**Background**

Our brand sells junior construction sets online. We want a battery-driven walking robot with two legs that a six-year-old builds from loose pieces, takes apart and builds again. Most returns in this range come from stripped drives, parts broken in the post and joints that a child can't close. We plan 50,000 sets a year.

**Goals**

- The finished robot walks forward on a smooth, level indoor floor at 0.8 m a minute or more.
- It runs on 4.5 V from replaceable household cells, takes 1 W while walking, and walks for 8 hours on one set of cells.
- A child may hold a leg or twist it by hand while it runs, without damage.
- Each joint closes with no more than 15 N and stays closed against a pull of 15 N.
- It survives falls from a table, 850 mm, onto a hard floor. Pieces may come apart but not break.

**Constraints**

- Standing, in whatever step it stops, it is at most 220 mm high and 220 mm wide.
- It weighs less than 450 g with cells.
- The pieces must join those of our present sets. These are 6.5 mm thick, with holes on a 13 mm square grid. Each hole has a 7.6 mm bore, and a mouth 8.6 mm across and 2 mm deep on both faces.
- The child needs no tool to build it, apart from a screwdriver for the cells. A simple pulling tool for taking it apart may be packed with the set.
- Drive and wiring arrive finished and closed, out of reach of fingers.
- It meets EN 71-1 and EN IEC 62115. The cells are reached only with a tool, and any screw of their cover stays on the cover.
- Use is indoors and dry.

**Design reasoning**

**What a walk asks of the drive**

The robot will weigh about 385 g, or 3.8 N. If one crank of 13 mm, one grid pitch, lifts all of it, the output needs 3.8 N × 0.013 m = 0.05 N m. A child is the harder load: 40 N on the rim of a 50 mm disc is 1 N m, fed backward into the gears. The drive therefore has to walk at 0.05 N m and give way well below 1 N m.

**One closed module as the torso**

One motor, its gears and the cells share a housing 65 mm wide, 77 mm high and 52 mm deep. The output shaft runs through it and carries a disc on each side. A motor in each leg would need two trains kept in step. Cells in the feet would lower the weight, but their leads would cross moving joints. With everything in the torso, no cable leaves the housing, and the child has no wiring to handle. The front has only the two sockets that the chest fills. Four more on the grid would stay unused and leave 7.6 mm holes toward the gears.

**Legs that swing against their cranks**

The crank pins stand half a turn apart. Each leg is a nine-hole beam that hangs by its second hole on a crank pin. A 52 mm rod from a fixed hip plate holds its seventh hole, 65 mm lower. When the crank goes back the foot goes forward, and the leg swings about 24 degrees between the two level crank positions. A second driven crank on each side would keep the soles level, but needs another shaft and more gears.

The torso leans forward by about 14 degrees there, and between those positions the foot moves about 22 mm along the floor relative to it. Two steps a turn at 51 rpm give 2 × 22 × 51 = 2.2 m a minute without slip.

**Feet that rock, and a tail**

Soles reaching past the middle could balance the robot on one foot, but they would have to interlock as they pass. I keep them apart, each 52 by 65 mm with its inner edge 26 mm from the middle, and let the robot waddle. One foot reaches 24 mm lower than the other at mid-step, so the body rocks by about atan(24/105) = 13 degrees and stands on both. The lower foot carries only a little more than half the weight, so the feet partly work against each other and slip.

With the cranks level, the line between the rear contacts of the feet crosses the middle only 5 mm behind the shaft, while the cells lie about 31 mm behind it. The robot can tip backward, so a tail hangs from the hips and clears the floor by about 2 mm in that position. Soft pads under the heels add grip.

**Gears for 51 rpm and a clutch for small hands**

A size 130 motor runs free at 12,000 rpm. Three 10:36 stages in module 0.5 and one 9:38 stage in module 0.6 give 197 to 1, so 61 rpm free and about 51 under load. A worm would be shorter, but it can lose half the power or more, and 1 W is all there is.

Behind cells and fuse the jammed motor gives about 2.3 mN m. If a little over half gets through the train, that is 0.26 N m at the output, and 0.20 N m when the cells are down to 3.6 V.

The last wheel drives the shaft through a ratchet clutch. Three acetal fingers press 45-degree pawls into notches with 4 N each. At a friction of 0.2 the clutch slips at 3 × 4 N × 1.5 × 8.4 mm = 0.15 N m, three times the walking load. Grease and wear spread this from 0.12 to 0.18 N m. The last pinion's teeth then carry 0.15 / 0.0114 = 13 N, about 16 MPa over the 4.6 mm that mesh. At 1 N m it would be over 100 MPa, more than acetal bears. A fuse alone can't prevent that, since the torque comes from the child's hand.

The gears are moulded acetal, and the three between motor and clutch run on 2 mm steel pins trapped between the housing halves. The shaft is a 4 mm steel hexagon with acetal ends pressed on, which run in the housing. At 0.18 N m the crank pin carries 14 N. Its overhang makes that 18 N at the 8 by 2 mm bearing, and the push of the last gear can add 9 N, so the pressure reaches 27 / (8 × 2) = 1.7 MPa. Solid dogs drive the discs, and snap barbs only hold them on.

**Cells, contacts and wiring**

Walking takes 0.22 A, so 8 hours need 1.8 Ah. An alkaline AAA cell holds about 1 Ah and an AA cell over 2 Ah, so three AA cells lie side by side in the back. Nickel-plated phosphor bronze contacts push into slots, and a conical spring presses on each minus pole with 3 to 4.5 N.

The current runs through a resettable fuse and a slide switch to the motor, with a capacitor across the motor's tags. Jammed, the circuit draws 4.5 V / (3.75 + 1.6 ohm) = 0.84 A, above the fuse's 0.6 A trip. Moulded forks keep the long lead from switch to motor off the gears. The door hangs on two hooks and one captive screw, which runs into a brass insert because it will be opened often.

**Joints a child can close**

Screws would need tools, and plain friction pegs depend on tight bores. I use split pegs and pins with a 7.4 mm shank in the 7.6 mm bore. Their barbs open in the hole's mouth. They stand 0.27 mm proud on pegs, 0.24 mm on double pins, 0.3 mm on the axle ends, and 0.3 and 0.45 mm on the hexagon pin. The same pins serve as pivots, because the barb only keeps them in.

The arms bend by the barb's height less 0.1 mm of play. With barbs of 0.3 mm I estimate 8 N to push in a peg and 10 N for a double pin, so a piece on two of them would take 16 to 20 N. The lower barbs need 8 × 0.17 / 0.2 = 6.8 N and 10 × 0.14 / 0.2 = 7 N, so two take 14 N at most. Thinner arms would do the same, but would weaken the crank pins. A peg's hold falls from 20 N to 20 × 0.17 / 0.2 = 17 N. The double pins have holding faces as steep as the pegs', 55 degrees, and still hold with 20 N or more. The hexagon pins are still too stiff. Their 0.3 mm bead sits near the root of the arms and holds with 25 N or more on a 25-degree face. It goes in over a face of about 24 degrees, so pushing in a pin takes 20 N or more. There are 22 headed pins, 8 spacers and 14 hidden links. The heads and spacers have a waist for the pulling tool.

**Processes for 50,000 sets**

Many pieces repeat within a set, so moulds pay in cycle time and give the bores their accuracy. Structure and trim are ABS, which takes knocks and colour. Pins, gears and clutch are acetal, for spring and wear. Pads and rim rings are TPE.

Flat pieces part at their middle plane. Both faces are sunk to a 1.5 mm web, with a ring round each hole, because a solid 6.5 mm plate would sink and cool slowly. The housing parts at the shaft's plane, so the train lies in open bearings during assembly, and slides form its side and top sockets. Contacts are stamped from strip, and the shaft is sawn from drawn bar.

**From factory to playroom**

The factory fits insert, contacts, switch and fuse into the back half, lays in motor, gears and shaft, greases them, and closes the front with four screws. The child fits the cells, then adds hips, chest, tail and head, and last, one side after the other, the disc, the rod and the leg with its foot and arm. Service means new cells. A worn drive means a new module.

**Check against the brief**

- **Height, 220 mm:** met. It is 183 mm with the cranks level. The largest leg reach, crank and head add up to 123 + 13 + 64 = 200 mm.
- **Width, 220 mm:** met. It is 170 mm upright and about 195 mm when rocked over.
- **Mass, 450 g:** 385 g is an estimate, to be weighed.
- **Pace, 0.8 m a minute:** to be tested. I expect about 1 m a minute, with over half the stroke lost to slip. This is the weakest point of the layout.
- **1 W and 8 hours at 4.5 V:** 4.5 × 0.22 = 1 W. Both are to be tested.
- **Held or twisted leg:** to be tested. The clutch protects the teeth, but not the pins and beams of a leg that is twisted sideways. While it slips the motor draws about 0.5 A, between the fuse's hold and trip currents, so heating in a long hold has to be tested.
- **Joint forces, 15 N:** missed by the hexagon pins, which take 20 N or more to push in; the rest is to be tested, above all after many cycles. Before release their bead must be made lower, with a steeper holding face, until a pin goes in with 15 N at most and still holds against 15 N. The model still has the stiff bead. A single peg should pass with 7 N, and a piece with two pegs or double pins, pushed on square, with 2 × 7 = 14 N. The margin is thin, since 0.01 mm more on the barbs of two double pins adds 1 N, so the first mouldings have to be measured. The low barbs also catch less of the bore's edge, so both the 15 N pull and a held leg, which hangs on a double pin, have to be tested with them.
- **Falls from 850 mm:** to be tested, as is the packed set against breakage in the post.
- **Tools:** met for building, since the child's joints all snap or push together and the child turns only the cell door's screw. Taking apart is open. The pulling tool isn't in the model yet, and a plate on two hidden links, which have no waist, holds with 2 × 20 = 40 N or more. The tool must be drawn so that it frees these plates too, and tried by children.
- **Fit with present sets:** met for thickness, 6.5 mm, and for holes, with a 7.6 mm bore and mouths 8.6 mm across and 2 mm deep. Some holes leave the grid: four in each head plate sit at 11.8 mm instead of 13 mm, to stay inside its oval outline, the tail's stem is half a pitch off its bar, and the hooked arm beams leave the grid at their 45-degree bend. A present piece set square to the grid can't bridge from these holes to those on it, so the brand has still to say whether they may stay; if not, they must move.
- **Closed drive and cell cover:** the cover is met in layout, since it opens only with a screwdriver and the screw's 2.5 mm thread sits behind a 2.1 mm eye in the door. The factory drives the screw through that eye, so its hold against being pulled or turned back out has to be tested. A 7.6 mm hole that airs the motor stays open in each side of the housing, and the sockets for chest, hips and head are open while the robot is apart, so reach through them is to be tested, as is conformity to both standards.
- **Left as they are:** the robot can't steer, pivot play lets the legs wobble, and a forgotten switch drains the cells.

design.py (build123d, millimetres) builds the pieces and their assembly, and ends with product, the parts list, where each made piece names the folder of its shop programs. Its other words: bodies: what moves as one, the first standing still; joins: how the copies of a body hold; joints: a tree, each at 0 in the pose drawn; stops: copies that meet at the end of a range; loops: pins that close a linkage; couples: gears, screws, belts and cables; cables: drawn only; order: each copy with the way it comes from, and how far; show: about six seconds of the product at work; yearly: how many are made in a year; spec: the ratings, loads, sizes and flows of such a product; drives: what moves each axis; balances: it walks, flies, swims or balances. Part 1 of 2:

FILE: design.py
"""Two-legged walking robot from a junior construction kit. It faces -y; its left is +x."""
from functools import cache
from math import acos, atan2, cos, degrees, dist, pi, radians, sin, tan

from build123d import *


# The kit's grid, holes and pins
PITCH = 13
THICK = PITCH / 2
EDGE = 6.4  # hole centre to a piece's edge
BORE, MOUTH, MOUTH_DEPTH, RING = 7.6, 8.6, 2, 10.8
RIM, RIB, RIB_SUNK, POCKET_DEPTH, POCKET_R = 1.1, 1.2, 1, 2.5, 0.55
KNOT_D, KNOT_H = 1.6, 0.3  # the round pad in the middle of each rib
LEAD_IN, EDGE_R, DRAFT = 0.3, 0.3, 1
LAND = THICK - MOUTH_DEPTH  # from a face to the far end of its bore, where barbs catch
PEG, PEG_TIP, ARM_W, BARB_H, BARB_PLAY, CREST, SPLIT_R = 7.4, 7.2, 4.4, 0.3, 0.1, 0.25, 0.6
PEG_RAMP = 55  # the barbs' holding faces on pegs and on double pins
PEG_BARB_H, PIN_BARB_H = 0.27, 0.24  # low enough that a piece on two pegs or double pins closes with 14 N
BEAD_RAMP, LONG_BARB_H, LONG_RAMP = 25, 0.45, 60  # of the hexagon pin, whose arms are long and soft
PIN_BORE = 4.4
DOUBLE_BORE, LINK_WEB = 5.4, 1
PEG_SPLIT, LINK_SPLIT, SPACER_SPLIT, LONG_SPLIT, AXLE_SPLIT = (4.7, 5.2), (4.6, 5), (3.8, 3.8), (3, 3), (4.4, 5.2)  # slot widths at root and tip
HEAD_AF, WAIST_AF, FLANGE = 11, 8.2, 1.3
COLLAR = MOUTH - 0.2
COLLAR_FLAT = 3.8  # from a link pin's axis; it keeps the gate stub inside the holes' mouths
BARB_ROOM = (9, PITCH - 2 * (THICK - MOUTH_DEPTH))  # the window in cubes and blocks in which barbs open
PLAY = 0.15  # between faces that run on each other
SHELL = 1.6

# Flat pieces
HOOK_BEND = 45
TAIL_HOLES = 5  # its end clears the floor by 2 mm between steps
OVAL_A, OVAL_B, OVAL_END_R, OVAL_CORNER_Y = 32.4, 19.4, 13.5, 11.8
DISC_R, DISC_ROOM_R, CORD, RING_R = 24.75, 22.2, 3.2, 25
HUB_RING, SPOKE_W, SPOKE_T = 12, 3.2, 3
DOG_SPAN, DOG_GAP, DOG_W, DOG_WALL = 15, PEG + 2, 5, 1.2  # the two dogs that drive a disc
PAD_D, PAD_H, PAD_BEAD = 12.8, 2, 8.3
CHEST_TEETH, CHEST_TIP_R, CHEST_ROOT_R, CHEST_RIM_R, CHEST_WINDOW_R, CHEST_SPOKES = 20, 20.4, 17.4, 15.6, 7.5, 5

# Toe cover, belly cover and fist
TOE_W, TOE_D, TOE_H, TOE_FLOOR, TOE_SHOULDER_R = 2 * PITCH - 0.1, 19.3, 23.3, 3.8, 7
TOE_PIN_X, NOTCH_R = 1.5 * PITCH, 6.9
BELLY_W, BELLY_TOP, BELLY_H, BELLY_FLOOR = 19.3, 31.4, 9.3, 3.2
FIST_TAB = 3.6
RIVET_R, RIVET_H, BLEND_R = 2.2, 0.7, 0.8

# Head, about the middle of its oval plates
FACE_W, FACE_TOP, FACE_CROWN_R = 18.7, 18.6, 46
BROW_X, BROW_END, BROW_Y, BROW_H = 13.4, 31.8, 7.2, 12.1
FACE_PEGS, JAW_PEGS = [(s * PITCH, 0) for s in (1, -1)], [(s * PITCH, -OVAL_CORNER_Y) for s in (1, -1)]
BROW_PEG, BROW_FOOT = (PITCH, OVAL_CORNER_Y), 4
JAW_W, JAW_H, JAW_TOP, JAW_BOTTOM, JAW_FLAT = 31.5, 15.2, -6.5, -19.2, 20
NOSE_W, NOSE_TIP_W, NOSE_TOP = 7.5, 6.3, 5.8
EYE_D, PUPIL_D = 10.8, 6

# Motor module, about its output axis
CASE_X, CASE_FRONT, CASE_TOP, CASE_BOTTOM, CASE_R = 32.4, -1.5 * PITCH, 18.9, -58.4, 2
CASE_BACK, CASE_NAPE, CASE_STEP = 32.4, 1.5 * PITCH, 1.4
CASE_WALL, CASE_DRAFT, CASE_RIB, TONGUE = 2, 0.6, 1.1, 0.95
HEAD_Z, EDGE_STEP, ROUNDEL_AT, ROUNDEL_D = 3 * PITCH, (0.7, 3), (-14, -41), 16
FRONT_SOCKETS = [(PITCH, 0), (-PITCH, 0)]  # only those that the chest fills, as they open toward the drive
SHELF_Z = (11.2, 12.5)  # closes the case under the top sockets
SOCKET_TOP, NECK_TOP = 1.5 * PITCH, HEAD_Z - OVAL_CORNER_Y - THICK
SLOT_COLUMNS, SLOT_H, SLOT_DEPTH = ((18.6, 22.2), (24.6, 28)), 10, 11.2
SLOT_ROWS = {1: (1, 2, 3), -1: (1, 2)}  # the motor lies behind the right side's third row
HIP_SOCKETS = ((-PITCH, -4 * PITCH), (2 * PITCH, -4 * PITCH))
CASE_SCREWS = [(s * 26.7, z) for s in (1, -1) for z in (9.8, -36)]
BOSS_D, PILOT, BOSS_END, WELL_D, SCREW_SEAT, SCREW_HOLE = 5.8, 2.35, 2, 6, 4, 3.2
BAY_X, BAY_FLOOR, BAY_TOP, BAY_BOTTOM, BAY_WALL = 22.3, 17.7, -0.8, -56, 1.4  # three AA cells (IEC LR6)
CELL_D, CELL_L, CELL_PITCH, CELL_Y = 14.3, 50.3, 14.8, 25
DOOR_T, DOOR_SCREW, DOOR_HOOKS, HOOK_X, HOOK_W, HOOK_TOE = 1.5, (26.2, -26), (-12, -43.5), -27.7, 5.4, 1.9
CAPTIVE_D, CAPTIVE_PITCH, CAPTIVE_L, CAPTIVE_THREAD, CAPTIVE_NECK, CAPTIVE_HEAD = 2.5, 0.45, 8, 3, 1.8, (5, 2.1)  # the door's screw
INSERT_D, INSERT_L, INSERT_SUNK, DOOR_EYE, DOOR_EYE_T, DOOR_SLIDE = 3.5, 4, 2.4, 2.1, 1.5, HOOK_TOE + 0.2
INSERT_Y = CASE_BACK - INSERT_SUNK
DOOR_SEAT = INSERT_Y + CAPTIVE_L - CAPTIVE_THREAD
SWITCH_AT, SWITCH_Y, SWITCH_HOLES, SWITCH_TRAVEL, LEVER, KNOB = (10, 8), 12, 15, 3, 3, 5.4
STRIP, STRIP_R, CONTACT_H, TONGUE_W, TONGUE_ROOT, TAG_W, TAG_L = 0.3, 0.9, 14.4, 5, 10.5, 3, 4.8
TONGUE_BENDS, TONGUE_LEGS, TONGUE_GAP, TONGUE_H = (26, -50), (2.7, 3), 0.6, 1.68
CONTACT_PLAY, CONTACT_BARB, CONTACT_RIB = 0.65, 0.3, 1.1
COIL_WIRE, COIL_RADII, COIL_TURNS, COIL_FREE = 0.5, (4.3, 2), 4, 7.5  # 3 to 4.5 N on cells of 49.2 to 50.5 mm
COIL_FITTED = BAY_TOP - BAY_BOTTOM - CELL_L - TONGUE_H - STRIP
LEAD_D, CLIP_X, CLIP_Y, CLIP_ROWS = 1.1, -13, 14, (-6, -27)

# Gear train: 10:36 three times in module 0.5, then 9:38 in module 0.6, which is 197 to 1
MODULE, PINION_Z, WHEEL_Z, BACKLASH = 0.5, 10, 36, 0.15
LAST_MODULE, LAST_PINION_Z, CLUTCH_Z, LAST_BACKLASH = 0.6, 9, 38, 0.2
SHIFT, PINION_ADDENDUM, WHEEL_ADDENDUM, DEDENDUM = 0.3, 0.9, 1.05, 1.4
WHEEL_W, PINION_W, GEAR_HUB, GEAR_PIN_D, GEAR_PIN_L, GEAR_PIN_X = 3, 5.5, 0.5, 2, 26, -7.3
MESH_IN, LAST_MESH_IN = 0.1, 0.15  # the load opens the meshes by 0.19 and 0.29 in the bores' play; their contact ratio is then over 1.2
STAGE = MODULE * (PINION_Z + WHEEL_Z) / 2 - MESH_IN
LAST_STAGE = LAST_MODULE * (LAST_PINION_Z + CLUTCH_Z) / 2 - LAST_MESH_IN
GEARS = [(3 + 4.5 * k, -LAST_STAGE - k * STAGE) for k in range(3)]  # x of each wheel's outer face, z of its pin
MOTOR_X, MOTOR_Z, MOTOR_L, MOTOR_D, MOTOR_FLATS, MOTOR_TAG = 4, -LAST_STAGE - 3 * STAGE, 25, 20, 15, (-23.3, 3)
FRAME_X = (-6.7, 18.1)  # between and beside the front sockets
CLUTCH_X, CLUTCH_W, CLUTCH_WEB, CLUTCH_R, NOTCHES, RATCHET_HUB, SLEEVE_D, SLEEVE_L = -0.9, 5, 1.2, 8.4, 12, 7, 9.4, 6.5
FINGERS, FINGER_L, FINGER_W, FINGER_T, FINGER_R, RATCHET_BASE, PAWL_L, PAWL_H = 3, 14.5, 5.5, 1.5, 7.6, 2.4, 3, 0.6
RATCHET_L = RATCHET_BASE + FINGER_L + PLAY + CLUTCH_WEB
PINION_BORE, GEAR_BORE, CLUTCH_BORE = 1.95, GEAR_PIN_D + 0.12, RATCHET_HUB + PLAY  # the pinion is pressed on the motor's knurled 2 mm shaft
AXLE_AF, AXLE_L, JOURNAL, AXLE_SOCKET = 4, 61, 8, 6.5
PRESS_AF, PRESS_DRAFT = AXLE_AF - 0.06, 0.3  # the hexagons that are pressed on the axle
DRIVER_D, DRIVER_T, TRAP_D, TRAP_GAP, BEARING_L = 16, 1.2, 10.4, 0.4, 2  # an axle end's outer and inner flange, and the wall between them
GATE_ROOM, GEAR_GATE_D, KEEPER_Y = 0.8, 4.6, 5  # the housing stands clear of the gate stubs on the gears' hubs, the clutch and the outer flanges
GEAR_HUB_D, RECESS_D = 7, DRIVER_D + 2 * GATE_ROOM  # a hub takes its thrust outside its gates

CRANK, SHIN, ROD = PITCH, 5 * PITCH, 4 * PITCH
ROD_PIVOT = (2 * PITCH, -5 * PITCH)
HIP_X = 2.5 * PITCH
DISC_X = HIP_X + PLAY
BEARING_X = (DISC_X - DRIVER_T - PLAY - BEARING_L, DISC_X - DRIVER_T - PLAY)
ROD_X = HIP_X + THICK + PLAY
LEG_X = ROD_X + THICK + PLAY
FOOT_X = LEG_X + THICK
ARM_X = FOOT_X + THICK
SOLE_TOP = -8.5 * PITCH
CRANK_ANGLE = -4.5  # of the left crank, up from straight back


def slab(x, y, z):
    """A block between two values on each axis."""
    return Solid.make_box(*(abs(b - a) for a, b in (x, y, z)), Plane((min(x), min(y), min(z))))


def grid(columns, rows):
    return [((i - (columns - 1) / 2) * PITCH, (j - (rows - 1) / 2) * PITCH) for i in range(columns) for j in range(rows)]


def turned(profile):
    """A solid of revolution about Z, from (r, z) corners."""
    with BuildPart() as solid:
        with BuildSketch(Plane.XZ):
            Polygon(*profile, align=None)
        revolve(axis=Axis.Z)
    return solid.part


def hole_half(depth):
    """The kit's hole from a face at z = 0 down to depth: lead-in, mouth for the barb, bore."""
    r, m = BORE / 2, MOUTH / 2
    return [(m + LEAD_IN, 0), (m + 0.03, -LEAD_IN), (m, -MOUTH_DEPTH), (r + 0.016 * (depth - MOUTH_DEPTH), -MOUTH_DEPTH), (r, -depth)]


@cache
def through_hole(thick=THICK):
    upper = [(r, z + thick / 2) for r, z in hole_half(thick / 2)]
    upper = upper if thick > THICK else [*upper[:3], (BORE / 2, upper[3][1])]  # a short bore needs no draft
    return turned([(0, thick / 2), *upper, *[(r, -z) for r, z in reversed(upper) if z > 0], (0, -thick / 2)])


@cache
def socket(depth, above=1):
    return turned([(0, above), (MOUTH / 2 + LEAD_IN, above), *hole_half(depth), (0, -depth)])


def pockets(room, holes, wide=()):
    """What is sunk between the rim and the rings, with round corners."""
    with BuildSketch() as middle:
        add(room)
        offset(amount=-POCKET_R)
        for hole in holes:
            with Locations(hole):
                Circle((HUB_RING if hole in wide else RING) / 2 + POCKET_R, mode=Mode.SUBTRACT)
    with BuildSketch() as sunk:
        for face in middle.faces():
            if face.area > 0.5:
                add(Face(face.outer_wire().offset_2d(POCKET_R), [w.offset_2d(-POCKET_R) for w in face.inner_wires()]))
    return sunk.sketch


def perforated(blank, room, holes, thick=THICK, wide=()):
    """Sinks both faces of a blank to a web, leaves a ring round each hole and a low rib from ring to ring."""
    sunk = pockets(room, holes, wide)
    with BuildPart() as piece:
        add(blank)
        for z in (thick / 2 - POCKET_DEPTH, -thick / 2):
            extrude(Pos(0, 0, z) * sunk, POCKET_DEPTH, dir=(0, 0, 1), mode=Mode.SUBTRACT)
        pairs = [(a, b) for a in holes for b in holes if a < b and dist(a, b) < PITCH + 0.1]
        with Locations([Location(((a[0] + b[0]) / 2, (a[1] + b[1]) / 2), degrees(atan2(b[1] - a[1], b[0] - a[0]))) for a, b in pairs]):
            Box(PITCH - RING + 1, RIB, thick - 2 * RIB_SUNK)
        with Locations([((a[0] + b[0]) / 2, (a[1] + b[1]) / 2) for a, b in pairs if dist(a, b) > PITCH - 0.1 and a not in wide and b not in wide]):
            Cylinder(KNOT_D / 2, thick - 2 * (RIB_SUNK - KNOT_H))
        with Locations(holes):
            add(through_hole(thick), mode=Mode.SUBTRACT)
    return piece.part


def plate(outline, holes, thick=THICK):
    """A kit plate, parted at its middle plane."""
    with BuildPart() as blank:
        extrude(outline, thick / 2, dir=(0, 0, 1))
        draft(blank.faces().sort_by(Axis.Z)[1:-1], Plane.XY, DRAFT)
        fillet(blank.faces().sort_by(Axis.Z)[-1].edges(), EDGE_R)
        mirror(about=Plane.XY)
    with BuildSketch() as room:
        add(outline)
        offset(amount=-RIM, kind=Kind.INTERSECTION)
    return perforated(blank.part, room.sketch, holes, thick)


def grid_plate(columns, rows):
    with BuildSketch() as outline:
        length = (columns - 1) * PITCH + 2 * EDGE
        if rows == 1:
            SlotOverall(length, 2 * EDGE)
        else:
            RectangleRounded(length, (rows - 1) * PITCH + 2 * EDGE, EDGE)
    return plate(outline.sketch, grid(columns, rows))


def make_wide_plate():
    return grid_plate(5, 3)


def make_forearm_plate():
    return grid_plate(5, 2)


def make_ankle_plate():
    return grid_plate(3, 2)


def make_sole():
    return grid_plate(5, 4)


def make_leg_beam():
    return grid_plate(9, 1)


def make_five_hole_beam():
    return grid_plate(5, 1)


def make_tail():
    """A T that props the robot when it rocks back."""
    stem = [(0, -(k + 0.5) * PITCH) for k in range(TAIL_HOLES)]
    with BuildSketch() as outline:
        SlotOverall(4 * PITCH + 2 * EDGE, 2 * EDGE)
        SlotArc(Edge.make_line((0, -1), stem[-1]), 2 * EDGE)
        fillet([v for v in outline.vertices() if dist((abs(v.X), v.Y), (EDGE, -EDGE)) < 0.01], 4)
    return plate(outline.sketch, [hole for hole in grid(5, 1) if hole[0]] + stem)


def make_triangle():
    with BuildSketch() as outline:
        Polygon((0, 0), (0, 2 * PITCH), (-2 * PITCH, 0), align=None)
        offset(amount=EDGE)
    return plate(outline.sketch, [(-i * PITCH, j * PITCH) for i in range(3) for j in range(3 - i)])


def make_hook_beam():
    step = PITCH * sin(radians(HOOK_BEND))
    knee, mitre = 2 * step, EDGE * tan(radians(HOOK_BEND / 2))
    holes = [(0, -2 * PITCH), (0, -PITCH), (0, 0), (step, step), (knee, knee), (knee + PITCH, knee), (knee + 2 * PITCH, knee)]
    (_, foot), (end, _) = holes[0], holes[-1]
    corners = [(-EDGE, mitre), (knee - mitre, knee + EDGE), (knee + mitre, knee - EDGE), (EDGE, -mitre)]
    with BuildSketch() as outline:
        with BuildLine():
            Polyline((-EDGE, foot), *corners[:2], (end, knee + EDGE))
            ThreePointArc((end, knee + EDGE), (end + EDGE, knee), (end, knee - EDGE))
            Polyline((end, knee - EDGE), *corners[2:], (EDGE, foot))
            ThreePointArc((EDGE, foot), (0, foot - EDGE), (-EDGE, foot))
        make_face()
        fillet([v for v in outline.vertices() if any(dist((v.X, v.Y), c) < 0.01 for c in corners)], 2)
    return plate(outline.sketch, holes)


def make_oval_plate():
    end = OVAL_A - OVAL_END_R
    crown = (end**2 + OVAL_B**2 - OVAL_END_R**2) / (2 * (OVAL_B - OVAL_END_R))
    x = end * crown / (crown - OVAL_END_R)
    y = (crown - OVAL_B) * OVAL_END_R / (crown - OVAL_END_R)
    with BuildSketch() as outline:
        with BuildLine():
            for s in (1, -1):
                ThreePointArc((s * x, s * y), (0, s * OVAL_B), (-s * x, s * y))
                ThreePointArc((s * x, -y), (s * OVAL_A, 0), (s * x, y))
        make_face()
    corners = [(i * PITCH, j * OVAL_CORNER_Y) for i in (1, -1) for j in (1, -1)]
    return plate(outline.sketch, grid(5, 1) + [(0, PITCH), (0, -PITCH)] + corners)


def make_disc():
    with BuildPart() as blank:
        with BuildSketch(Plane.XZ) as section:
            Rectangle(DISC_R, THICK, align=(Align.MIN, Align.CENTER))
            fillet(section.vertices().group_by(Axis.X)[-1], EDGE_R)
            with Locations((RING_R, 0)):
                Circle(CORD / 2, mode=Mode.SUBTRACT)
        revolve(axis=Axis.Z)
    with BuildSketch() as room:
        Circle(DISC_ROOM_R)
    with BuildPart() as flare:  # the rim thins toward both faces
        add(turned([(DISC_ROOM_R - 0.5, 1.6), (DISC_R - RIM - 0.1, THICK / 2 - 0.6), (DISC_R - RIM - 0.1, THICK), (DISC_ROOM_R - 0.5, THICK)]))
        with GridLocations(2 * PITCH, 2 * PITCH, 2, 2):
            Cylinder(RING / 2 + 0.6, 3 * THICK, mode=Mode.SUBTRACT)
        mirror(about=Plane.XY)
    with BuildPart() as disc:
        add(perforated(blank.part, room.sketch, grid(3, 3), wide=[(0, 0)]))
        add(flare.part, mode=Mode.SUBTRACT)
        with PolarLocations(PITCH + RING / 2 - 0.5, 4):
            Box(DISC_ROOM_R - PITCH - RING / 2 + 1, SPOKE_W, SPOKE_T, align=(Align.MIN, Align.CENTER, Align.CENTER))
        with BuildSketch(Plane.XY.offset(-THICK / 2)):  # the walled slot that takes an axle end's dogs
            Rectangle(2 * PITCH, DOG_W + PLAY + 2 * DOG_WALL)
            with Locations(grid(3, 1)):
                Circle(RING / 2 - 0.3, mode=Mode.SUBTRACT)
        extrude(amount=POCKET_DEPTH)
        with BuildSketch(Plane.XY.offset(-THICK / 2)):
            Rectangle(DOG_SPAN + PLAY, DOG_W + PLAY)
        extrude(amount=MOUTH_DEPTH, mode=Mode.SUBTRACT)
    return disc.part


def make_rim_ring():
    with BuildPart() as ring:
        Torus(RING_R, CORD / 2)
    return ring.part


def barbed_peg(*barbs):
    """A peg along +X from a face at x = 0. Each barb (start, height, ramp) lies behind one layer's bore, toward +y and -y.
    A barb is the shank's circle moved out by its height, so that its flanks pass the bore as soon as its crown does."""
    r = PEG / 2
    with BuildPart() as peg:
        for k, (start, height, ramp) in enumerate(barbs):
            slope, end = tan(radians(ramp)), (k + 1) * THICK - 0.1
            foot, crest, nose = start - 0.1 / slope, start + height / slope, PEG_TIP / 2 - height
            with Locations((0, height), (0, -height)):
                add(turned([(0, foot), (r - height - 0.1, foot), (r, crest), (r, crest + CREST), (nose, end), (0, end)]), rotation=(0, 90, 0))
        add(turned([(0, -0.4), (r, -0.4), (r, crest + CREST / 2), (0, crest + CREST / 2)]), rotation=(0, 90, 0))
    return peg.part


def split_slot(root, tip, widths):
    """The slot between a peg's two arms, drafted from the parting plane. Where it widens toward the tip, the arms bend evenly."""
    inner, outer = (w / 2 for w in widths)
    with BuildPart() as slot:
        with BuildSketch() as outline:
            Polygon((root, -inner), (tip, -outer), (tip, outer), (root, inner), align=None)
            fillet(outline.vertices().group_by(Axis.X)[0], SPLIT_R)
        extrude(amount=PEG / 2 + 1, both=True, taper=-DRAFT)
    return slot.part


@cache
def peg_blank():
    """A moulded-on ABS peg before its slot; two flats blunt its arms' edges.
    Each arm gives 0.17 mm with 4.7 N, at 1.2% strain; the peg goes in with 7 N and comes out with 17 to 30 N."""
    with BuildPart() as peg:
        add(barbed_peg((LAND + BARB_PLAY, PEG_BARB_H, PEG_RAMP)))
        add(slab((-1, THICK), (-PEG, PEG), about(0, ARM_W)), mode=Mode.INTERSECT)
    return peg.part


@cache
def solid_peg():
    with BuildPart() as peg:
        add(peg_blank())
        add(split_slot(0, THICK, PEG_SPLIT), mode=Mode.SUBTRACT)
    return peg.part


def peg_blade():
    """The slot in a peg that stands below z = 0."""
    inner, outer = (w / 2 for w in PEG_SPLIT)
    with BuildPart() as blade:
        with BuildSketch(Plane.YZ) as outline:
            Polygon((-outer, -THICK), (outer, -THICK), (inner, 0), (-inner, 0), align=None)
            fillet(outline.vertices().group_by(Axis.Y)[-1], SPLIT_R)
        extrude(amount=PEG, both=True)
    return blade.part


@cache
def trim_peg():
    """A split peg below z = 0 with its barbs toward +y and -y."""
    with BuildPart() as peg:
        add(peg_blank(), rotation=(0, 90, 0))
        add(peg_blade(), mode=Mode.SUBTRACT)
    return peg.part


def peg_core(top):
    """Hollows the boss behind a trim peg."""
    r = PEG_SPLIT[0] / 2 - SPLIT_R
    return turned([(0, 0), (r, 0), (r - 0.012 * top, top), (0, top)])


def spool(start):
    """The pins' head: two hexagon flanges and a waist for the pulling tool."""
    with BuildPart() as head:
        for x, length, flats in ((start, FLANGE, HEAD_AF), (start, THICK, WAIST_AF), (start + THICK - FLANGE, FLANGE, HEAD_AF)):
            with BuildSketch(Plane.YZ.offset(x)):
                RegularPolygon(flats / 2, 6, major_radius=False)
            extrude(amount=length)
    return head.part


def pin_core(start, end, bore=PIN_BORE):
    """A pin's bore, which widens toward the tip."""
    with BuildPart() as core:
        add(turned([(0, start), (bore / 2, start), (bore / 2 + 0.01 * (end - start), end), (0, end)]), rotation=(0, 90, 0))
    return core.part


def make_hexagon_pin():
    """The bead holds it in the first piece with 25 to 30 N, at under 2% strain; the barb holds the second piece with about 20 N.
    The bead takes 20 N or more to push in, over the 15 N allowed, and has yet to be lowered."""
    with BuildPart() as pin:
        add(spool(-THICK))
        add(barbed_peg((LAND + BARB_PLAY, BARB_H, BEAD_RAMP), (THICK + LAND + BARB_PLAY, LONG_BARB_H, LONG_RAMP)))
        add(split_slot(0.3, 2 * THICK, LONG_SPLIT), mode=Mode.SUBTRACT)
        add(pin_core(-THICK, 2 * THICK), mode=Mode.SUBTRACT)
    return pin.part


def double_pin(middle, reach, root, split):
    """Each thin arm gives 0.14 mm with 7 N, at under 1.4% strain; an end goes in with 7 N and comes out with 20 to 30 N."""
    with BuildPart() as pin:
        add(middle)
        with PolarLocations(reach, 2):
            add(barbed_peg((LAND + BARB_PLAY, PIN_BARB_H, PEG_RAMP)))
        with PolarLocations(reach, 2):
            add(split_slot(root, THICK, split), mode=Mode.SUBTRACT)
        with PolarLocations(0, 2):
            add(pin_core(0, reach + THICK, DOUBLE_BORE), mode=Mode.SUBTRACT)
    return pin.part


def make_spacer_pin():
    return double_pin(spool(-THICK / 2), THICK / 2, 0.1, SPACER_SPLIT)


def make_link_pin():
    with BuildPart() as collar:  # lies in the mouths of both holes
        Cylinder(COLLAR / 2, 2 * MOUTH_DEPTH - 0.2, rotation=(0, 90, 0))
        split(bisect_by=Plane.XZ.offset(-COLLAR_FLAT))
    return double_pin(collar.part, 0, LINK_WEB / 2, LINK_SPLIT)


def barb_window(start, end):
    """The window behind a cube's or block's bores, along +Y and wider toward its end."""
    with BuildPart() as window:
        with BuildSketch(Plane.XZ.offset(-start)):
            RectangleRounded(*BARB_ROOM, 0.4)
        extrude(amount=start - end, taper=-CASE_DRAFT)
    return window.part


def make_cube():
    with BuildPart() as cube:
        with BuildSketch():
            RectangleRounded(2 * EDGE, 2 * EDGE, 0.8)
        extrude(amount=EDGE, both=True, taper=DRAFT)
        with PolarLocations(THICK, 2):
            add(solid_peg())
        add(through_hole(2 * EDGE), mode=Mode.SUBTRACT)
        with PolarLocations(0, 2):
            add(barb_window(0, EDGE + 1), mode=Mode.SUBTRACT)
    return cube.part


def block_top_socket():
    with BuildPart() as recess:
        with Locations((PITCH + EDGE - 0.6, 0, 0)):
            Cylinder(MOUTH / 2, 2, rotation=(0, 90, 0), align=(Align.CENTER, Align.CENTER, Align.MIN))
    return recess.part


def make_ankle_block():
    with BuildSketch() as outline:
        RectangleRounded(2 * (PITCH + EDGE), 2 * EDGE, 1.8)
    with BuildPart() as block:
        add(plate(outline.sketch, grid(3, 1), 2 * EDGE))
        with Locations(Location((0, -THICK), -90), Location((PITCH, -THICK), -90), Location((-PITCH - THICK, 0), 180)):
            add(solid_peg())
        with Locations(grid(3, 1)):
            add(barb_window(-BARB_ROOM[0] / 2, EDGE + 1), mode=Mode.SUBTRACT)
        add(block_top_socket(), mode=Mode.SUBTRACT)
    return block.part


def make_heel_pad():
    with BuildPart() as pad:
        Cylinder(PAD_D / 2, PAD_H, align=(Align.CENTER, Align.CENTER, Align.MIN))
        fillet(pad.edges().sort_by(Axis.Z)[-1], 0.5)
        r, bead, tip = BORE / 2, -LAND - BARB_PLAY, 0.2 - THICK  # a soft stem whose bead opens behind the bore
        add(turned([(0, 0), (r + 0.05, 0), (r, bead), (PAD_BEAD / 2, bead - 0.4), (r - LEAD_IN, tip), (0, tip)]))
        add(turned([(0, 0), (2.3, 0), (2.4, tip), (0, tip)]), mode=Mode.SUBTRACT)
    return pad.part


def make_chest_gear():
    hub_r, hub_h, spoke_h = 3.2, 4.4, 3
    with BuildPart() as gear:
        with BuildSketch():
            Circle(CHEST_ROOT_R)
            with PolarLocations(CHEST_ROOT_R - 0.4, CHEST_TEETH):
                Polygon((0, -2), (CHEST_TIP_R - CHEST_ROOT_R + 0.4, -1), (CHEST_TIP_R - CHEST_ROOT_R + 0.4, 1), (0, 2), align=None)
            Circle(CHEST_RIM_R + 0.5, mode=Mode.SUBTRACT)
        extrude(amount=2.8)
        add(turned([(CHEST_WINDOW_R, 0), (CHEST_ROOT_R - 0.2, 0), (CHEST_ROOT_R - 0.3, 3.4), (CHEST_ROOT_R - 0.7, 3.8), (CHEST_RIM_R + 0.4, 3.8), (CHEST_RIM_R, 3.4), (CHEST_RIM_R, 2.5), (CHEST_WINDOW_R, 1)]))
        with BuildSketch(mode=Mode.PRIVATE) as spoke:
            with BuildLine():
                ThreePointArc((2.6, -0.3), (9, -0.4), (15.5, 3.6))
                Line((15.5, 3.6), (15.9, 2.6))
                ThreePointArc((15.9, 2.6), (9.4, -4.2), (2, -2.2))
                Line((2, -2.2), (2.6, -0.3))
            make_face()
        with BuildSketch():
            with PolarLocations(0, CHEST_SPOKES):
                add(spoke.sketch)
        extrude(amount=spoke_h)
        add(turned([(0, 0), (hub_r, 0), (hub_r - 0.1, hub_h - 0.4), (hub_r - 0.5, hub_h), (0, hub_h)]))
        add(turned([(0, 0), (PEG / 2 + 0.2, 0), (PEG / 2 + 0.15, 1.2), (0, 1.2)]))
        add(trim_peg())
        add(turned([(0, 0), (1.6, 0), (1.7, hub_h), (0, hub_h)]), mode=Mode.SUBTRACT)
    return gear.part


def toe_body(wall):
    """The toe cover's arch over z = 0, with its pins on y = 0; with a wall, the room inside."""
    front, back, side, top = wall - EDGE, TOE_D - EDGE - wall, TOE_W - wall, TOE_H - wall
    with BuildPart() as toe:
        with BuildSketch(Plane.YZ):
            with BuildLine():
                shin = Line((front, 0), (front + 0.15, 4.5))
                Spline(shin @ 1, (front + 4.3, top - 7.6 + 0.3 * wall), (back - 0.4, top), tangents=(shin % 1, (1, 0.2)))
                Polyline((back - 0.4, top), (back, 0), (front, 0))
            make_face()
        extrude(amount=side + 1, both=True)
        with BuildSketch(Plane.XZ) as arch:
            Trapezoid(2 * side, top + 0.2, 90 - DRAFT, align=(Align.CENTER, Align.MIN))
            fillet(arch.vertices().group_by(Axis.Y)[-1], TOE_SHOULDER_R - wall)
        extrude(amount=TOE_D, both=True, mode=Mode.INTERSECT)
    return toe.part


def pin_notch(floor, grow=0.0):
    """The notch round a pin on the Z axis, open toward +x and -y."""
    with BuildPart() as notch:
        with BuildSketch(Plane.XY.offset(floor)):
            with Locations((-NOTCH_R - grow, NOTCH_R + grow)):
                RectangleRounded(30, 30, 5.5 + grow, align=(Align.MIN, Align.MAX))
        extrude(amount=TOE_H + 2, taper=-DRAFT)
    return notch.part


def pin_boss():
    return turned([(0, 0), (RING / 2 + 0.1, 0), (RING / 2, THICK), (0, THICK)])


def rivets(body, spots):
    """Round heads moulded on a body's top."""
    with BuildPart() as heads:
        for x, y in spots:
            point, normal = max(body.find_intersection_points(Axis((x, y, 0), (0, 0, 1))), key=lambda hit: hit[0].Z)
            with Locations(Plane(point - normal * (RIVET_R - RIVET_H), z_dir=normal)):
                Sphere(RIVET_R, align=Align.CENTER)
    return heads.part


def grooves(body, lines, width, depth):
    """Cutters that follow a body's top at an even depth, each from one point to another."""
    with BuildPart() as cutter:
        with BuildSketch(Plane.XY.offset(2)):
            for a, b in lines:
                with Locations(((a[0] + b[0]) / 2, (a[1] + b[1]) / 2)):
                    SlotCenterToCenter(dist(a, b), width, rotation=degrees(atan2(b[1] - a[1], b[0] - a[0])))
        extrude(amount=30)
        add(Pos(0, 0, -depth) * body, mode=Mode.SUBTRACT)
    return cutter.part


def make_toe_cover():
    corners = [Location((TOE_PIN_X, 0)), Location((-TOE_PIN_X, 0), -90)]
    arch = toe_body(0)
    with BuildPart() as room:
        add(toe_body(SHELL))
        with Locations(corners):
            add(pin_notch(-1, SHELL), mode=Mode.SUBTRACT)
    with BuildPart() as toe:
        add(arch)
        with Locations(corners):
            add(pin_notch(TOE_FLOOR), mode=Mode.SUBTRACT)
        fillet([e for e in toe.edges(Select.NEW) if e.center().Z > TOE_FLOOR + 0.1], BLEND_R)
        add(rivets(arch, [(9.6, 6), (-9.6, 6)]))
        add(grooves(arch, [((s * TOE_PIN_X, 8.7), (s * TOE_PIN_X, 11.6)) for s in (1, -1)], 1, 0.5), mode=Mode.SUBTRACT)
        with BuildSketch():
            with Locations((0, -EDGE - 0.1)):
                RectangleRounded(2 * TOE_W + 0.2, 2 * TOE_D, EDGE, align=(Align.CENTER, Align.MIN))
        extrude(amount=TOE_H + 1, taper=DRAFT, mode=Mode.INTERSECT)
        with Locations(corners):
            add(pin_boss())
        add(room.part, mode=Mode.SUBTRACT)
        with Locations([(s * TOE_PIN_X, 0, THICK / 2) for s in (1, -1)]):
            add(through_hole(), mode=Mode.SUBTRACT)
    return toe.part


def belly_body(wall):
    """The belly cover over z = 0, with its pins on y = 0: a curved ridge between two facets."""
    low, high, top = wall - EDGE, BELLY_TOP - wall, BELLY_H - wall
    with BuildPart() as belly:
        with BuildSketch(Plane.YZ):
            with BuildLine():
                Polyline((high, 0), (low - 1, 0), (low - 1, top), (6, top))
                Spline((6, top), (high - 7.5, top - 1.5), (high - 1.6, top - 5), (high, 0), tangents=((1, 0), (0.12, -1)))
            make_face()
        extrude(amount=BELLY_W + 1, both=True)
        with BuildSketch():
            with Locations((0, low)):
                RectangleRounded(2 * (BELLY_W - wall), high - low + 0.3, 3.5 - wall, align=(Align.CENTER, Align.MIN))
        extrude(amount=BELLY_H + 1, taper=DRAFT, mode=Mode.INTERSECT)
        for s in (1, -1):
            split(bisect_by=Plane((s * 8.7, 11, BELLY_H - 0.1), z_dir=(s * 0.48, -0.11, 0.87)).offset(-wall), keep=Keep.BOTTOM)
    return belly.part


def make_belly_cover():
    corners = [Location((PITCH, 0)), Location((-PITCH, 0), -90)]
    shield = belly_body(0)
    with BuildPart() as room:
        add(belly_body(SHELL + 0.3))
        with Locations(corners):
            add(pin_notch(-1, SHELL), mode=Mode.SUBTRACT)
    with BuildPart() as badge:
        with BuildSketch(Plane.XY.offset(BELLY_H - 0.8)):
            RectangleRounded(11.4, 2 * EDGE - 0.5, 1.2)
        extrude(amount=1.4)
        chamfer(badge.faces().sort_by(Axis.Z)[-1].edges(), 0.3)
    with BuildPart() as belly:
        add(shield)
        add(grooves(shield, [((s * 8.7, 27.3), (s * 5.5, 11.5)) for s in (1, 0, -1)], 2, 0.8), mode=Mode.SUBTRACT)
        with Locations(corners):
            add(pin_notch(BELLY_FLOOR), mode=Mode.SUBTRACT)
        add(badge.part)
        with Locations([(x, y, BELLY_H + 0.3) for x in (3.9, -3.9) for y in (4.4, -2)]):
            Sphere(1.2)
        with Locations(corners):
            add(pin_boss())
        add(room.part, mode=Mode.SUBTRACT)
        with Locations([(s * PITCH, 0, THICK / 2) for s in (1, -1)]):
            add(through_hole(), mode=Mode.SUBTRACT)
    return belly.part


def pillow(corners, height, corner_r, top_r):
    with BuildPart() as lump:
        with BuildSketch() as base:
            Polygon(*corners, align=None)
            fillet(base.vertices(), corner_r)
        extrude(amount=height)
        draft(lump.faces().sort_by(Axis.Z)[1:-1], Plane.XY, 2)
        fillet(lump.faces().sort_by(Axis.Z)[-1].edges(), top_r)
    return lump.part


def make_left_fist():
    """Over z = 0, with its pins on x = 0 and the knuckles toward -x."""
    fingers = [(-12.9, -3.6, -20.8), (-5, 4.1, -21.6), (2.7, 12.4, -22.4)]  # from y, to y, front
    with BuildPart() as fist:
        with BuildSketch():
            with Locations((EDGE, 0)):
                RectangleRounded(20, PITCH + 2 * EDGE - 0.3, EDGE - 0.3, align=(Align.MAX, Align.CENTER))
        extrude(amount=FIST_TAB)
        draft(fist.faces().sort_by(Axis.Z)[1:-1], Plane.XY, DRAFT)
        with Locations([(0, y) for _, y in grid(1, 2)]):
            add(pin_boss())
        for k, (y0, y1, front) in enumerate(fingers):
            finger = pillow([(front, y0), (-6.7 - 0.2 * k, y0), (-6.7 - 0.2 * k, y1), (front, y1)], 9.7 + 0.2 * k, 4, 3.5)
            creases = [((x, y0 + 1.2), (x, y1 - 1.2)) for x in (-15.8, -12)]
            add(finger - grooves(finger, creases, 0.7, 0.45))
        add(pillow([(-20, -10), (-7.7, -10), (-7.7, 9), (-20.8, 9)], 8, 2.6, 2.4))
        add(pillow([(-24.6, 2.1), (-15, 2.1), (-15, 8.3), (-24.6, 8.3)], 7.5, 2.2, 1.6))  # thumb, from its tip
        thumb = pillow([(-24.9, 7), (-7.9, 7), (-7.9, 13), (-14.4, 17.4), (-24.9, 11.8)], 7.2, 2.1, 1.6)
        add(thumb - grooves(thumb, [((x, 12), (x, y)) for x, y in ((-19.6, 13.7), (-15.8, 15.6))], 0.7, 0.45))
        add(pillow([(-18.4, -11.2), (-9, -11.2), (-9, 10.6), (-20.2, 10.6)], 6.6, 2.6, 2), mode=Mode.SUBTRACT)
        add(pillow([(-23.1, 4), (-12, 4), (-10, 12), (-14.6, 15.2), (-23.1, 10.8)], 5.4, 1.6, 1), mode=Mode.SUBTRACT)
        with Locations([(0, y, THICK / 2) for _, y in grid(1, 2)]):
            add(through_hole(), mode=Mode.SUBTRACT)
    return fist.part


def make_right_fist():
    with BuildPart() as fist:
        add(make_left_fist())
        mirror(about=Plane.YZ, mode=Mode.REPLACE)
    return fist.part


def nose_outline(grow):
    with BuildSketch() as outline:
        Polygon((NOSE_W + grow + 0.4, JAW_TOP - 4), (NOSE_TIP_W + grow, NOSE_TOP + grow), (-NOSE_TIP_W - grow, NOSE_TOP + grow), (-NOSE_W - grow - 0.4, JAW_TOP - 4), align=None)
    return outline.sketch


def face_body(wall):
    """The face over the oval plate's front, with gaps for the nose and the brows; with a wall, the room inside."""
    chin = JAW_TOP + 0.1 + wall
    with BuildPart() as face:
        with BuildSketch():
            with Locations((0, FACE_TOP - FACE_CROWN_R)):
                Circle(FACE_CROWN_R - wall)
            with Locations((0, chin)):
                Rectangle(2 * (FACE_W - wall), 40, align=(Align.CENTER, Align.MIN), mode=Mode.INTERSECT)
        extrude(amount=12, taper=DRAFT)
        with BuildSketch(Plane.YZ):
            with BuildLine():
                front = ThreePointArc((JAW_TOP - 1, 10.5 - wall), (7.5, 8.4 - wall), (FACE_TOP + 1, 5.4 - wall))
                Polyline(front @ 1, (FACE_TOP + 1, 0), (JAW_TOP - 1, 0), front @ 0)
            make_face()
        extrude(amount=FACE_W + 1, both=True, mode=Mode.INTERSECT)
        if not wall:
            fillet(max(face.faces(), key=lambda f: f.center().Z + 10 * f.normal_at().Z).edges(), 0.6)
        extrude(nose_outline(0.15 + wall), 12, dir=(0, 0, 1), taper=-DRAFT, mode=Mode.SUBTRACT)
        with BuildSketch():
            with Locations([(s * (BROW_X + 10), BROW_Y + 10) for s in (1, -1)]):
                Rectangle(20.2 + 2 * wall, 20.2 + 2 * wall)
        extrude(amount=12, taper=-DRAFT, mode=Mode.SUBTRACT)
    return face.part


def make_face_shell():
    with BuildPart() as room:
        add(face_body(1.2))
        with BuildSketch():
            with Locations((0, MOUTH / 2)):
                Rectangle(3 * FACE_W, 2 * PITCH, align=(Align.CENTER, Align.MAX))
        extrude(amount=12, taper=-CASE_DRAFT, mode=Mode.SUBTRACT)
    with BuildPart() as face:
        add(face_body(0))
        add(room.part, mode=Mode.SUBTRACT)
        with Locations([(s * BROW_PEG[0], BROW_PEG[1]) for s in (1, -1)]):  # lies over the brows' feet
            add(brow_foot(PLAY), mode=Mode.SUBTRACT)
        with Locations(FACE_PEGS):
            add(trim_peg())
        with BuildSketch():
            with Locations(FACE_PEGS):
                RectangleRounded(8.4, PEG_SPLIT[0] - 2 * SPLIT_R, 0.8)
        extrude(amount=7.6, taper=CASE_DRAFT, mode=Mode.SUBTRACT)
    return face.part


def brow_foot(play=0.0):
    return turned([(0, 0), (BORE / 2 + play, 0), (BORE / 2 + play - 0.06, BROW_FOOT + play), (0, BROW_FOOT + play)])


def brow_body(wall):
    """A wedge whose upper face falls toward the front."""
    with BuildPart() as brow:
        for z, draw, fall in ((0, 0, 0), (BROW_H + 1, 0.4, 2)):
            with BuildSketch(Plane.XY.offset(z)) as section:
                Polygon((BROW_X + draw, BROW_Y + draw), (BROW_END - fall, BROW_Y + draw), (BROW_END - fall, 13.8 - fall), (BROW_X + draw, 21.6 - fall), align=None)
                fillet(section.vertices(), 2.2)
                if wall:
                    offset(amount=-wall)
        loft(ruled=True)
        split(bisect_by=Plane((BROW_X, BROW_Y, BROW_H), z_dir=(0.21, 0.04, 1)).offset(-wall), keep=Keep.BOTTOM)
    return brow.part


def make_left_brow():
    with BuildPart() as blank:
        add(brow_body(0))
        fillet(max(blank.faces(), key=lambda f: f.normal_at().Z).edges(), 1.2)
    with BuildPart() as room:
        add(brow_body(1.2))
        with BuildSketch():
            Rectangle(2 * BROW_PEG[0] + BORE, 4 * PITCH)
        extrude(amount=BROW_H, taper=-CASE_DRAFT, mode=Mode.SUBTRACT)
    with BuildPart() as brow:
        add(blank.part)
        add(rivets(blank.part, [(27.2, 10.5)]))
        add(room.part, mode=Mode.SUBTRACT)
        with Locations(BROW_PEG):  # its foot reaches under the face
            add([brow_foot(), trim_peg()])
            add(peg_core(BROW_FOOT - 1.2), mode=Mode.SUBTRACT)
    return brow.part


def make_right_brow():
    with BuildPart() as brow:
        add(make_left_brow())
        mirror(about=Plane.YZ, mode=Mode.REPLACE)
    return brow.part


def jaw_body(wall):
    top, bottom = JAW_TOP - wall, JAW_BOTTOM + wall
    with BuildPart() as jaw:
        with BuildSketch(Plane.XZ.offset(-top)) as plan:
            with Locations((0, -9)):
                Trapezoid(2 * (JAW_W + 0.3 - wall), JAW_H - wall + 9, 88, align=(Align.CENTER, Align.MIN))
            fillet(plan.vertices().group_by(Axis.Y)[-1], JAW_W - JAW_FLAT - wall)
        extrude(amount=top - bottom)
        for face, radius in ((0, 9), (-1, 2.4)):
            fillet([e for e in jaw.faces().sort_by(Axis.Y)[face].edges() if e.center().Z > -8], radius - wall)
        with BuildSketch():
            with Locations((0, (top + bottom) / 2)):
                Rectangle(3 * JAW_W, top - bottom - 0.02)
        extrude(amount=JAW_H + 1, taper=CASE_DRAFT, mode=Mode.INTERSECT)
    return jaw.part


def nose_body(wall):
    with BuildPart() as nose:
        extrude(nose_outline(-wall), JAW_H, dir=(0, 0, 1), taper=DRAFT)
        with BuildSketch(Plane.YZ):
            with BuildLine():
                bridge = ThreePointArc((JAW_TOP - 4.5, JAW_H - 0.9 - wall), (0, 12.9 - wall), (NOSE_TOP + 0.5 - wall / 2, 8 - wall))
                Polyline(bridge @ 1, (NOSE_TOP + 0.5, 0), (JAW_TOP - 4.5, 0), bridge @ 0)
            make_face()
        extrude(amount=2 * NOSE_W, both=True, mode=Mode.INTERSECT)
        if not wall:
            fillet(max(nose.faces(), key=lambda f: f.normal_at().Z).edges().sort_by(Axis.Y)[1:], BLEND_R)
    return nose.part


def make_jaw():
    chin = jaw_body(0)
    with BuildPart() as room:
        add(jaw_body(SHELL))
        add(nose_body(SHELL))
        with Locations(JAW_PEGS):
            add(turned([(0, 0), (MOUTH / 2, 0), (MOUTH / 2 + 0.2, JAW_H), (0, JAW_H)]), mode=Mode.SUBTRACT)
        with BuildSketch():
            with Locations([(x, y + BORE / 2) for x, y in JAW_PEGS]):
                Rectangle(5.4, 3)
        extrude(amount=JAW_H, taper=-DRAFT, mode=Mode.SUBTRACT)
    with BuildPart() as jaw:
        add(chin)
        add(nose_body(0))
        add(rivets(chin, [(s * 23.6, y) for s in (1, -1) for y in (-9.6, -13.8)]))
        add(grooves(chin, [((s * 19.2, JAW_TOP - 1.1), (s * 19.2, JAW_BOTTOM + 1.3)) for s in (1, -1)], 1, 0.5), mode=Mode.SUBTRACT)
        add(room.part, mode=Mode.SUBTRACT)
        with Locations(JAW_PEGS):
            add(trim_peg())
            add(peg_core(JAW_H - 2.8), mode=Mode.SUBTRACT)
    return jaw.part


def make_eye_back():
    r, barb = PIN_BORE / 2 - 0.1, PIN_BORE / 2 + 0.14
    rings = [corner for z in (-3.4, -2.2, -1) for corner in ((r, z - 1), (barb, z), (r, z))]
    with BuildPart() as back:  # its barbed stem bites into a pin's bore
        add(turned([(0, -4.4), *rings, (r, 0), (EYE_D / 2, 0), (EYE_D / 2, 0.6), (0, 0.6)]))
    return back.part


def make_pupil():
    with BuildPart() as pupil:
        with Locations((0, -1.7, 0.6)):
            Cylinder(PUPIL_D / 2, 0.5, align=(Align.CENTER, Align.CENTER, Align.MIN))
    return pupil.part


def make_eye_dome():
    with BuildPart() as dome:
        with BuildSketch(Plane.XZ):
            with Locations((0, 0.6)):
                Ellipse(EYE_D / 2, 2)
                Ellipse(EYE_D / 2 - 0.25, 1.75, mode=Mode.SUBTRACT)
                Rectangle(EYE_D, 3, align=Align.MIN, mode=Mode.INTERSECT)
        revolve(axis=Axis.Z)
    return dome.part


def prism(x, z, y0, y1, angle, r=0.0):
    """A rectangle in x and z at y0, drawn to y1; it shrinks by the angle, or grows if that is negative."""
    with BuildPart() as block:
        with BuildSketch(Plane(((x[0] + x[1]) / 2, y0, (z[0] + z[1]) / 2), x_dir=(1, 0, 0), z_dir=(0, y1 - y0, 0))):
            size = abs(x[1] - x[0]), abs(z[1] - z[0])
            RectangleRounded(*size, r) if r else Rectangle(*size)
        extrude(amount=abs(y1 - y0), taper=angle)
    return block.part


def post(x, z, d, y0, y1):
    """A boss or core pin along y that is d across at y0 and grows toward y1."""
    length = abs(y1 - y0)
    return Solid.make_cone(d / 2, d / 2 + length * tan(radians(CASE_DRAFT)), length, Plane((x, y0, z), z_dir=(0, y1 - y0, 0)))


def pilot(x, z, floor, mouth):
    """A tapping screw's hole, sized at its mouth."""
    return post(x, z, PILOT - 2 * abs(mouth - floor) * tan(radians(CASE_DRAFT)), floor, mouth)


def rod(x0, x1, z, d):
    return Solid.make_cylinder(d / 2, x1 - x0, Plane((x0, 0, z), z_dir=(1, 0, 0)))


def about(middle, size):
    return middle - size / 2, middle + size / 2


def case_prism(inset, y0, y1, angle=CASE_DRAFT):
    return prism((inset - CASE_X, CASE_X - inset), (CASE_BOTTOM + inset, CASE_TOP - inset), y0, y1, angle, max(CASE_R - inset, 0.6))


def gear_frame(y):
    """The ribs from the seam to y that carry the gear pins and the motor, and that keep the clutch together."""
    ribs = [(about(FRAME_X[0], CASE_RIB), (CASE_BOTTOM, -10)), (about(FRAME_X[1], CASE_RIB), (MOTOR_Z + 7, -9))]
    wheel_keeper, ratchet_keeper = [((x, x + CASE_RIB), (-3.8, 4.6)) for x in (CLUTCH_X + 0.3, CLUTCH_X - RATCHET_L - 0.3 - CASE_RIB)]
    ribs.append(ratchet_keeper)
    for x in (MOTOR_X + 0.2, MOTOR_X - MOTOR_L - 0.2 - CASE_RIB):
        ribs.append(((x, x + CASE_RIB), (CASE_BOTTOM, MOTOR_Z + 6.5)))
    for x, z in GEARS if y > 0 else ():  # the back half locates the gears along their pins; the front one leaves room for barbs
        ribs.append(((GEAR_PIN_X - 1.5, x - WHEEL_W - PINION_W - PLAY), about(z, CASE_RIB)))
        ribs.append(((x + GEAR_HUB + PLAY, GEAR_PIN_X + GEAR_PIN_L + 1.5), about(z, CASE_RIB)))
    return [prism(x, z, 0, y, -CASE_DRAFT) for x, z in ribs] + [prism(*wheel_keeper, KEEPER_Y if y > 0 else -KEEPER_Y, y, -CASE_DRAFT)]

def bearing_pads(y):
    """They thicken both side walls round the axle, from the seam to y."""
    return [prism((s * BEARING_X[0], s * 40), about(0, TRAP_D + 0.4), 0, y, -CASE_DRAFT) for s in (1, -1)]


def motor_can(play):
    """Along -Z from the front face."""
    with BuildPart() as can:
        with BuildSketch():
            Circle(MOTOR_D / 2 + play)
            Rectangle(2 * MOTOR_D, MOTOR_FLATS + 2 * play, mode=Mode.INTERSECT)
        extrude(amount=-MOTOR_L)
        add(turned([(0, 1.6 + play), (3 + play, 1.6 + play), (3 + play, -1), (5 + play, -1), (5 + play, -MOTOR_L - 2 - play), (0, -MOTOR_L - 2 - play)]))
    return can.part


def side_holes(reach):
    """On the seam in each side: the axle's bearing, the recess for its outer flange, and a spare hole that airs the motor."""
    holes = ((BEARING_X[0] - 1, 0, JOURNAL + 0.2), (BEARING_X[1], 0, RECESS_D), (CASE_X - 3, -2 * PITCH, BORE))
    return [rod(*sorted((s * x, s * (CASE_X + reach))), z, d) for s in (1, -1) for x, z, d in holes]


def seam_seats():
    """What both halves close round: gear pins, the gears' gate stubs, motor and axle."""
    seats = [rod(GEAR_PIN_X - 0.1, GEAR_PIN_X + GEAR_PIN_L + 0.1, z, GEAR_PIN_D + 0.04) for _, z in GEARS]
    seats += [rod(x + GEAR_HUB, x + GEAR_HUB + GATE_ROOM, z, GEAR_GATE_D) for x, z in GEARS]
    seats += [Plane.YZ.offset(MOTOR_X) * Pos(0, MOTOR_Z) * motor_can(0.05), rod(CLUTCH_X - RATCHET_L - 2, CLUTCH_X + 2, 0, AXLE_AF + 1.2)]
    return seats + side_holes(1)


def tongue(play):
    """The lip that locates the halves, broken at the holes in the sides."""
    with BuildPart() as lip:
        add(case_prism(CASE_WALL - TONGUE - play, 0, 1 + play, 0))
        add(case_prism(CASE_WALL + 3 * play, 0, 2, 0), mode=Mode.SUBTRACT)
        for z, gap in ((0, RECESS_D + 2.5), (-2 * PITCH, 12)):
            add(slab((-40, 40), (0, 2), about(z, gap - 2 * play)), mode=Mode.SUBTRACT)
    return lip.part


def side_sockets(side, back):
    """The holes in one side of a half, which a slide forms."""
    spots = [HIP_SOCKETS[1]] if back else [HIP_SOCKETS[0], *((-PITCH, -row * PITCH) for row in SLOT_ROWS[side])]
    return [Plane((side * HIP_X, y, z), z_dir=(side, 0, 0)) * socket(LAND + 0.5, 20) for y, z in spots]


def top_spots(back):
    return [(s * PITCH, PITCH, NECK_TOP) for s in (1, -1)] if back else [(x, -PITCH, SOCKET_TOP) for x, _ in grid(5, 1)]


def top_sockets(back):
    return [Pos(spot) * socket(LAND + 0.5, 20) for spot in top_spots(back)]


def top_rings(back):
    return [Pos(x, y, CASE_TOP - 0.6) * Solid.make_cylinder(RING / 2, z - CASE_TOP + 0.6) for x, y, z in top_spots(back)]


def make_housing_front():
    inside, deep, boss = CASE_FRONT + CASE_WALL, CASE_FRONT + 1, RING - 0.4
    with BuildPart() as room:
        add(case_prism(CASE_WALL, 0, inside))
        add(gear_frame(deep) + bearing_pads(deep), mode=Mode.SUBTRACT)
        for s in (1, -1):
            add(prism((s * (SLOT_COLUMNS[0][0] - 1.3), s * 40), (-SLOT_ROWS[s][-1] * PITCH - EDGE, EDGE - PITCH), CASE_FRONT + SLOT_DEPTH + 1.3, deep, -CASE_DRAFT), mode=Mode.SUBTRACT)
            add(prism((s * (HIP_X - LAND), s * 40), (CASE_BOTTOM, HIP_SOCKETS[0][1] + boss / 2), -PITCH + boss / 2, deep, -CASE_DRAFT), mode=Mode.SUBTRACT)
        for x, y, _ in top_spots(False):
            add(prism(about(x, boss), (SOCKET_TOP - LAND + 0.05, SOCKET_TOP), y + boss / 2, deep, -CASE_DRAFT), mode=Mode.SUBTRACT)
        add(prism((-40, 40), SHELF_Z, -PITCH + boss / 2, deep, -CASE_DRAFT), mode=Mode.SUBTRACT)
        add([post(x, z, HUB_RING, CASE_FRONT + LAND, deep) for x, z in FRONT_SOCKETS], mode=Mode.SUBTRACT)
    with BuildPart() as front:
        add(case_prism(0, 0, CASE_FRONT))
        fillet(front.faces().sort_by(Axis.Y)[0].edges(), 0.6)
        add([slab((-40, 40), (CASE_FRONT - 1, CASE_FRONT + EDGE_STEP[0]), about(z, 2 * EDGE_STEP[1])) for z in (CASE_TOP, CASE_BOTTOM)], mode=Mode.SUBTRACT)
        add(post(*ROUNDEL_AT, ROUNDEL_D, CASE_FRONT + 0.5, CASE_FRONT - 1), mode=Mode.SUBTRACT)
        add(room.part, mode=Mode.SUBTRACT)
        add([tongue(0), *top_rings(False)])
        for x, z in CASE_SCREWS:
            on_slots = -SLOT_ROWS[1 if x > 0 else -1][-1] * PITCH - EDGE < z - BOSS_D / 2 < 0
            add(post(x, z, BOSS_D, BOSS_END, inside - 0.5))
            add(prism((x, x + (4.5 if x > 0 else -4.5)), about(z, 3), 0, inside - 0.5, -CASE_DRAFT))
            add(pilot(x, z, -6.4 if on_slots else inside + 1, BOSS_END), mode=Mode.SUBTRACT)
        for s in (1, -1):
            for row in SLOT_ROWS[s]:
                for x0, x1 in SLOT_COLUMNS:
                    add(prism((s * x0, s * x1), about(-row * PITCH, SLOT_H), CASE_FRONT + SLOT_DEPTH, CASE_FRONT - 1, -CASE_DRAFT), mode=Mode.SUBTRACT)
            for row in SLOT_ROWS[-1]:
                add(slab((s * (CASE_X - 1.8), s * 40), (CASE_FRONT - 1, -PITCH), about(-row * PITCH, 6.4)) - Pos(0, -PITCH) * rod(-40, 40, -row * PITCH, boss), mode=Mode.SUBTRACT)
            add(side_sockets(s, False), mode=Mode.SUBTRACT)
        face = Plane.XZ.offset(-CASE_FRONT)
        add([face * Pos(spot) * socket(LAND) for spot in FRONT_SOCKETS], mode=Mode.SUBTRACT)
        add(top_sockets(False) + seam_seats(), mode=Mode.SUBTRACT)
    return front.part


def bay_end(top):
    """The place of a bay's end wall: x along it, y up from the floor, z toward the cells."""
    return Plane((0, BAY_FLOOR, BAY_TOP if top else BAY_BOTTOM), x_dir=(-1 if top else 1, 0, 0), z_dir=(0, 0, -1 if top else 1))
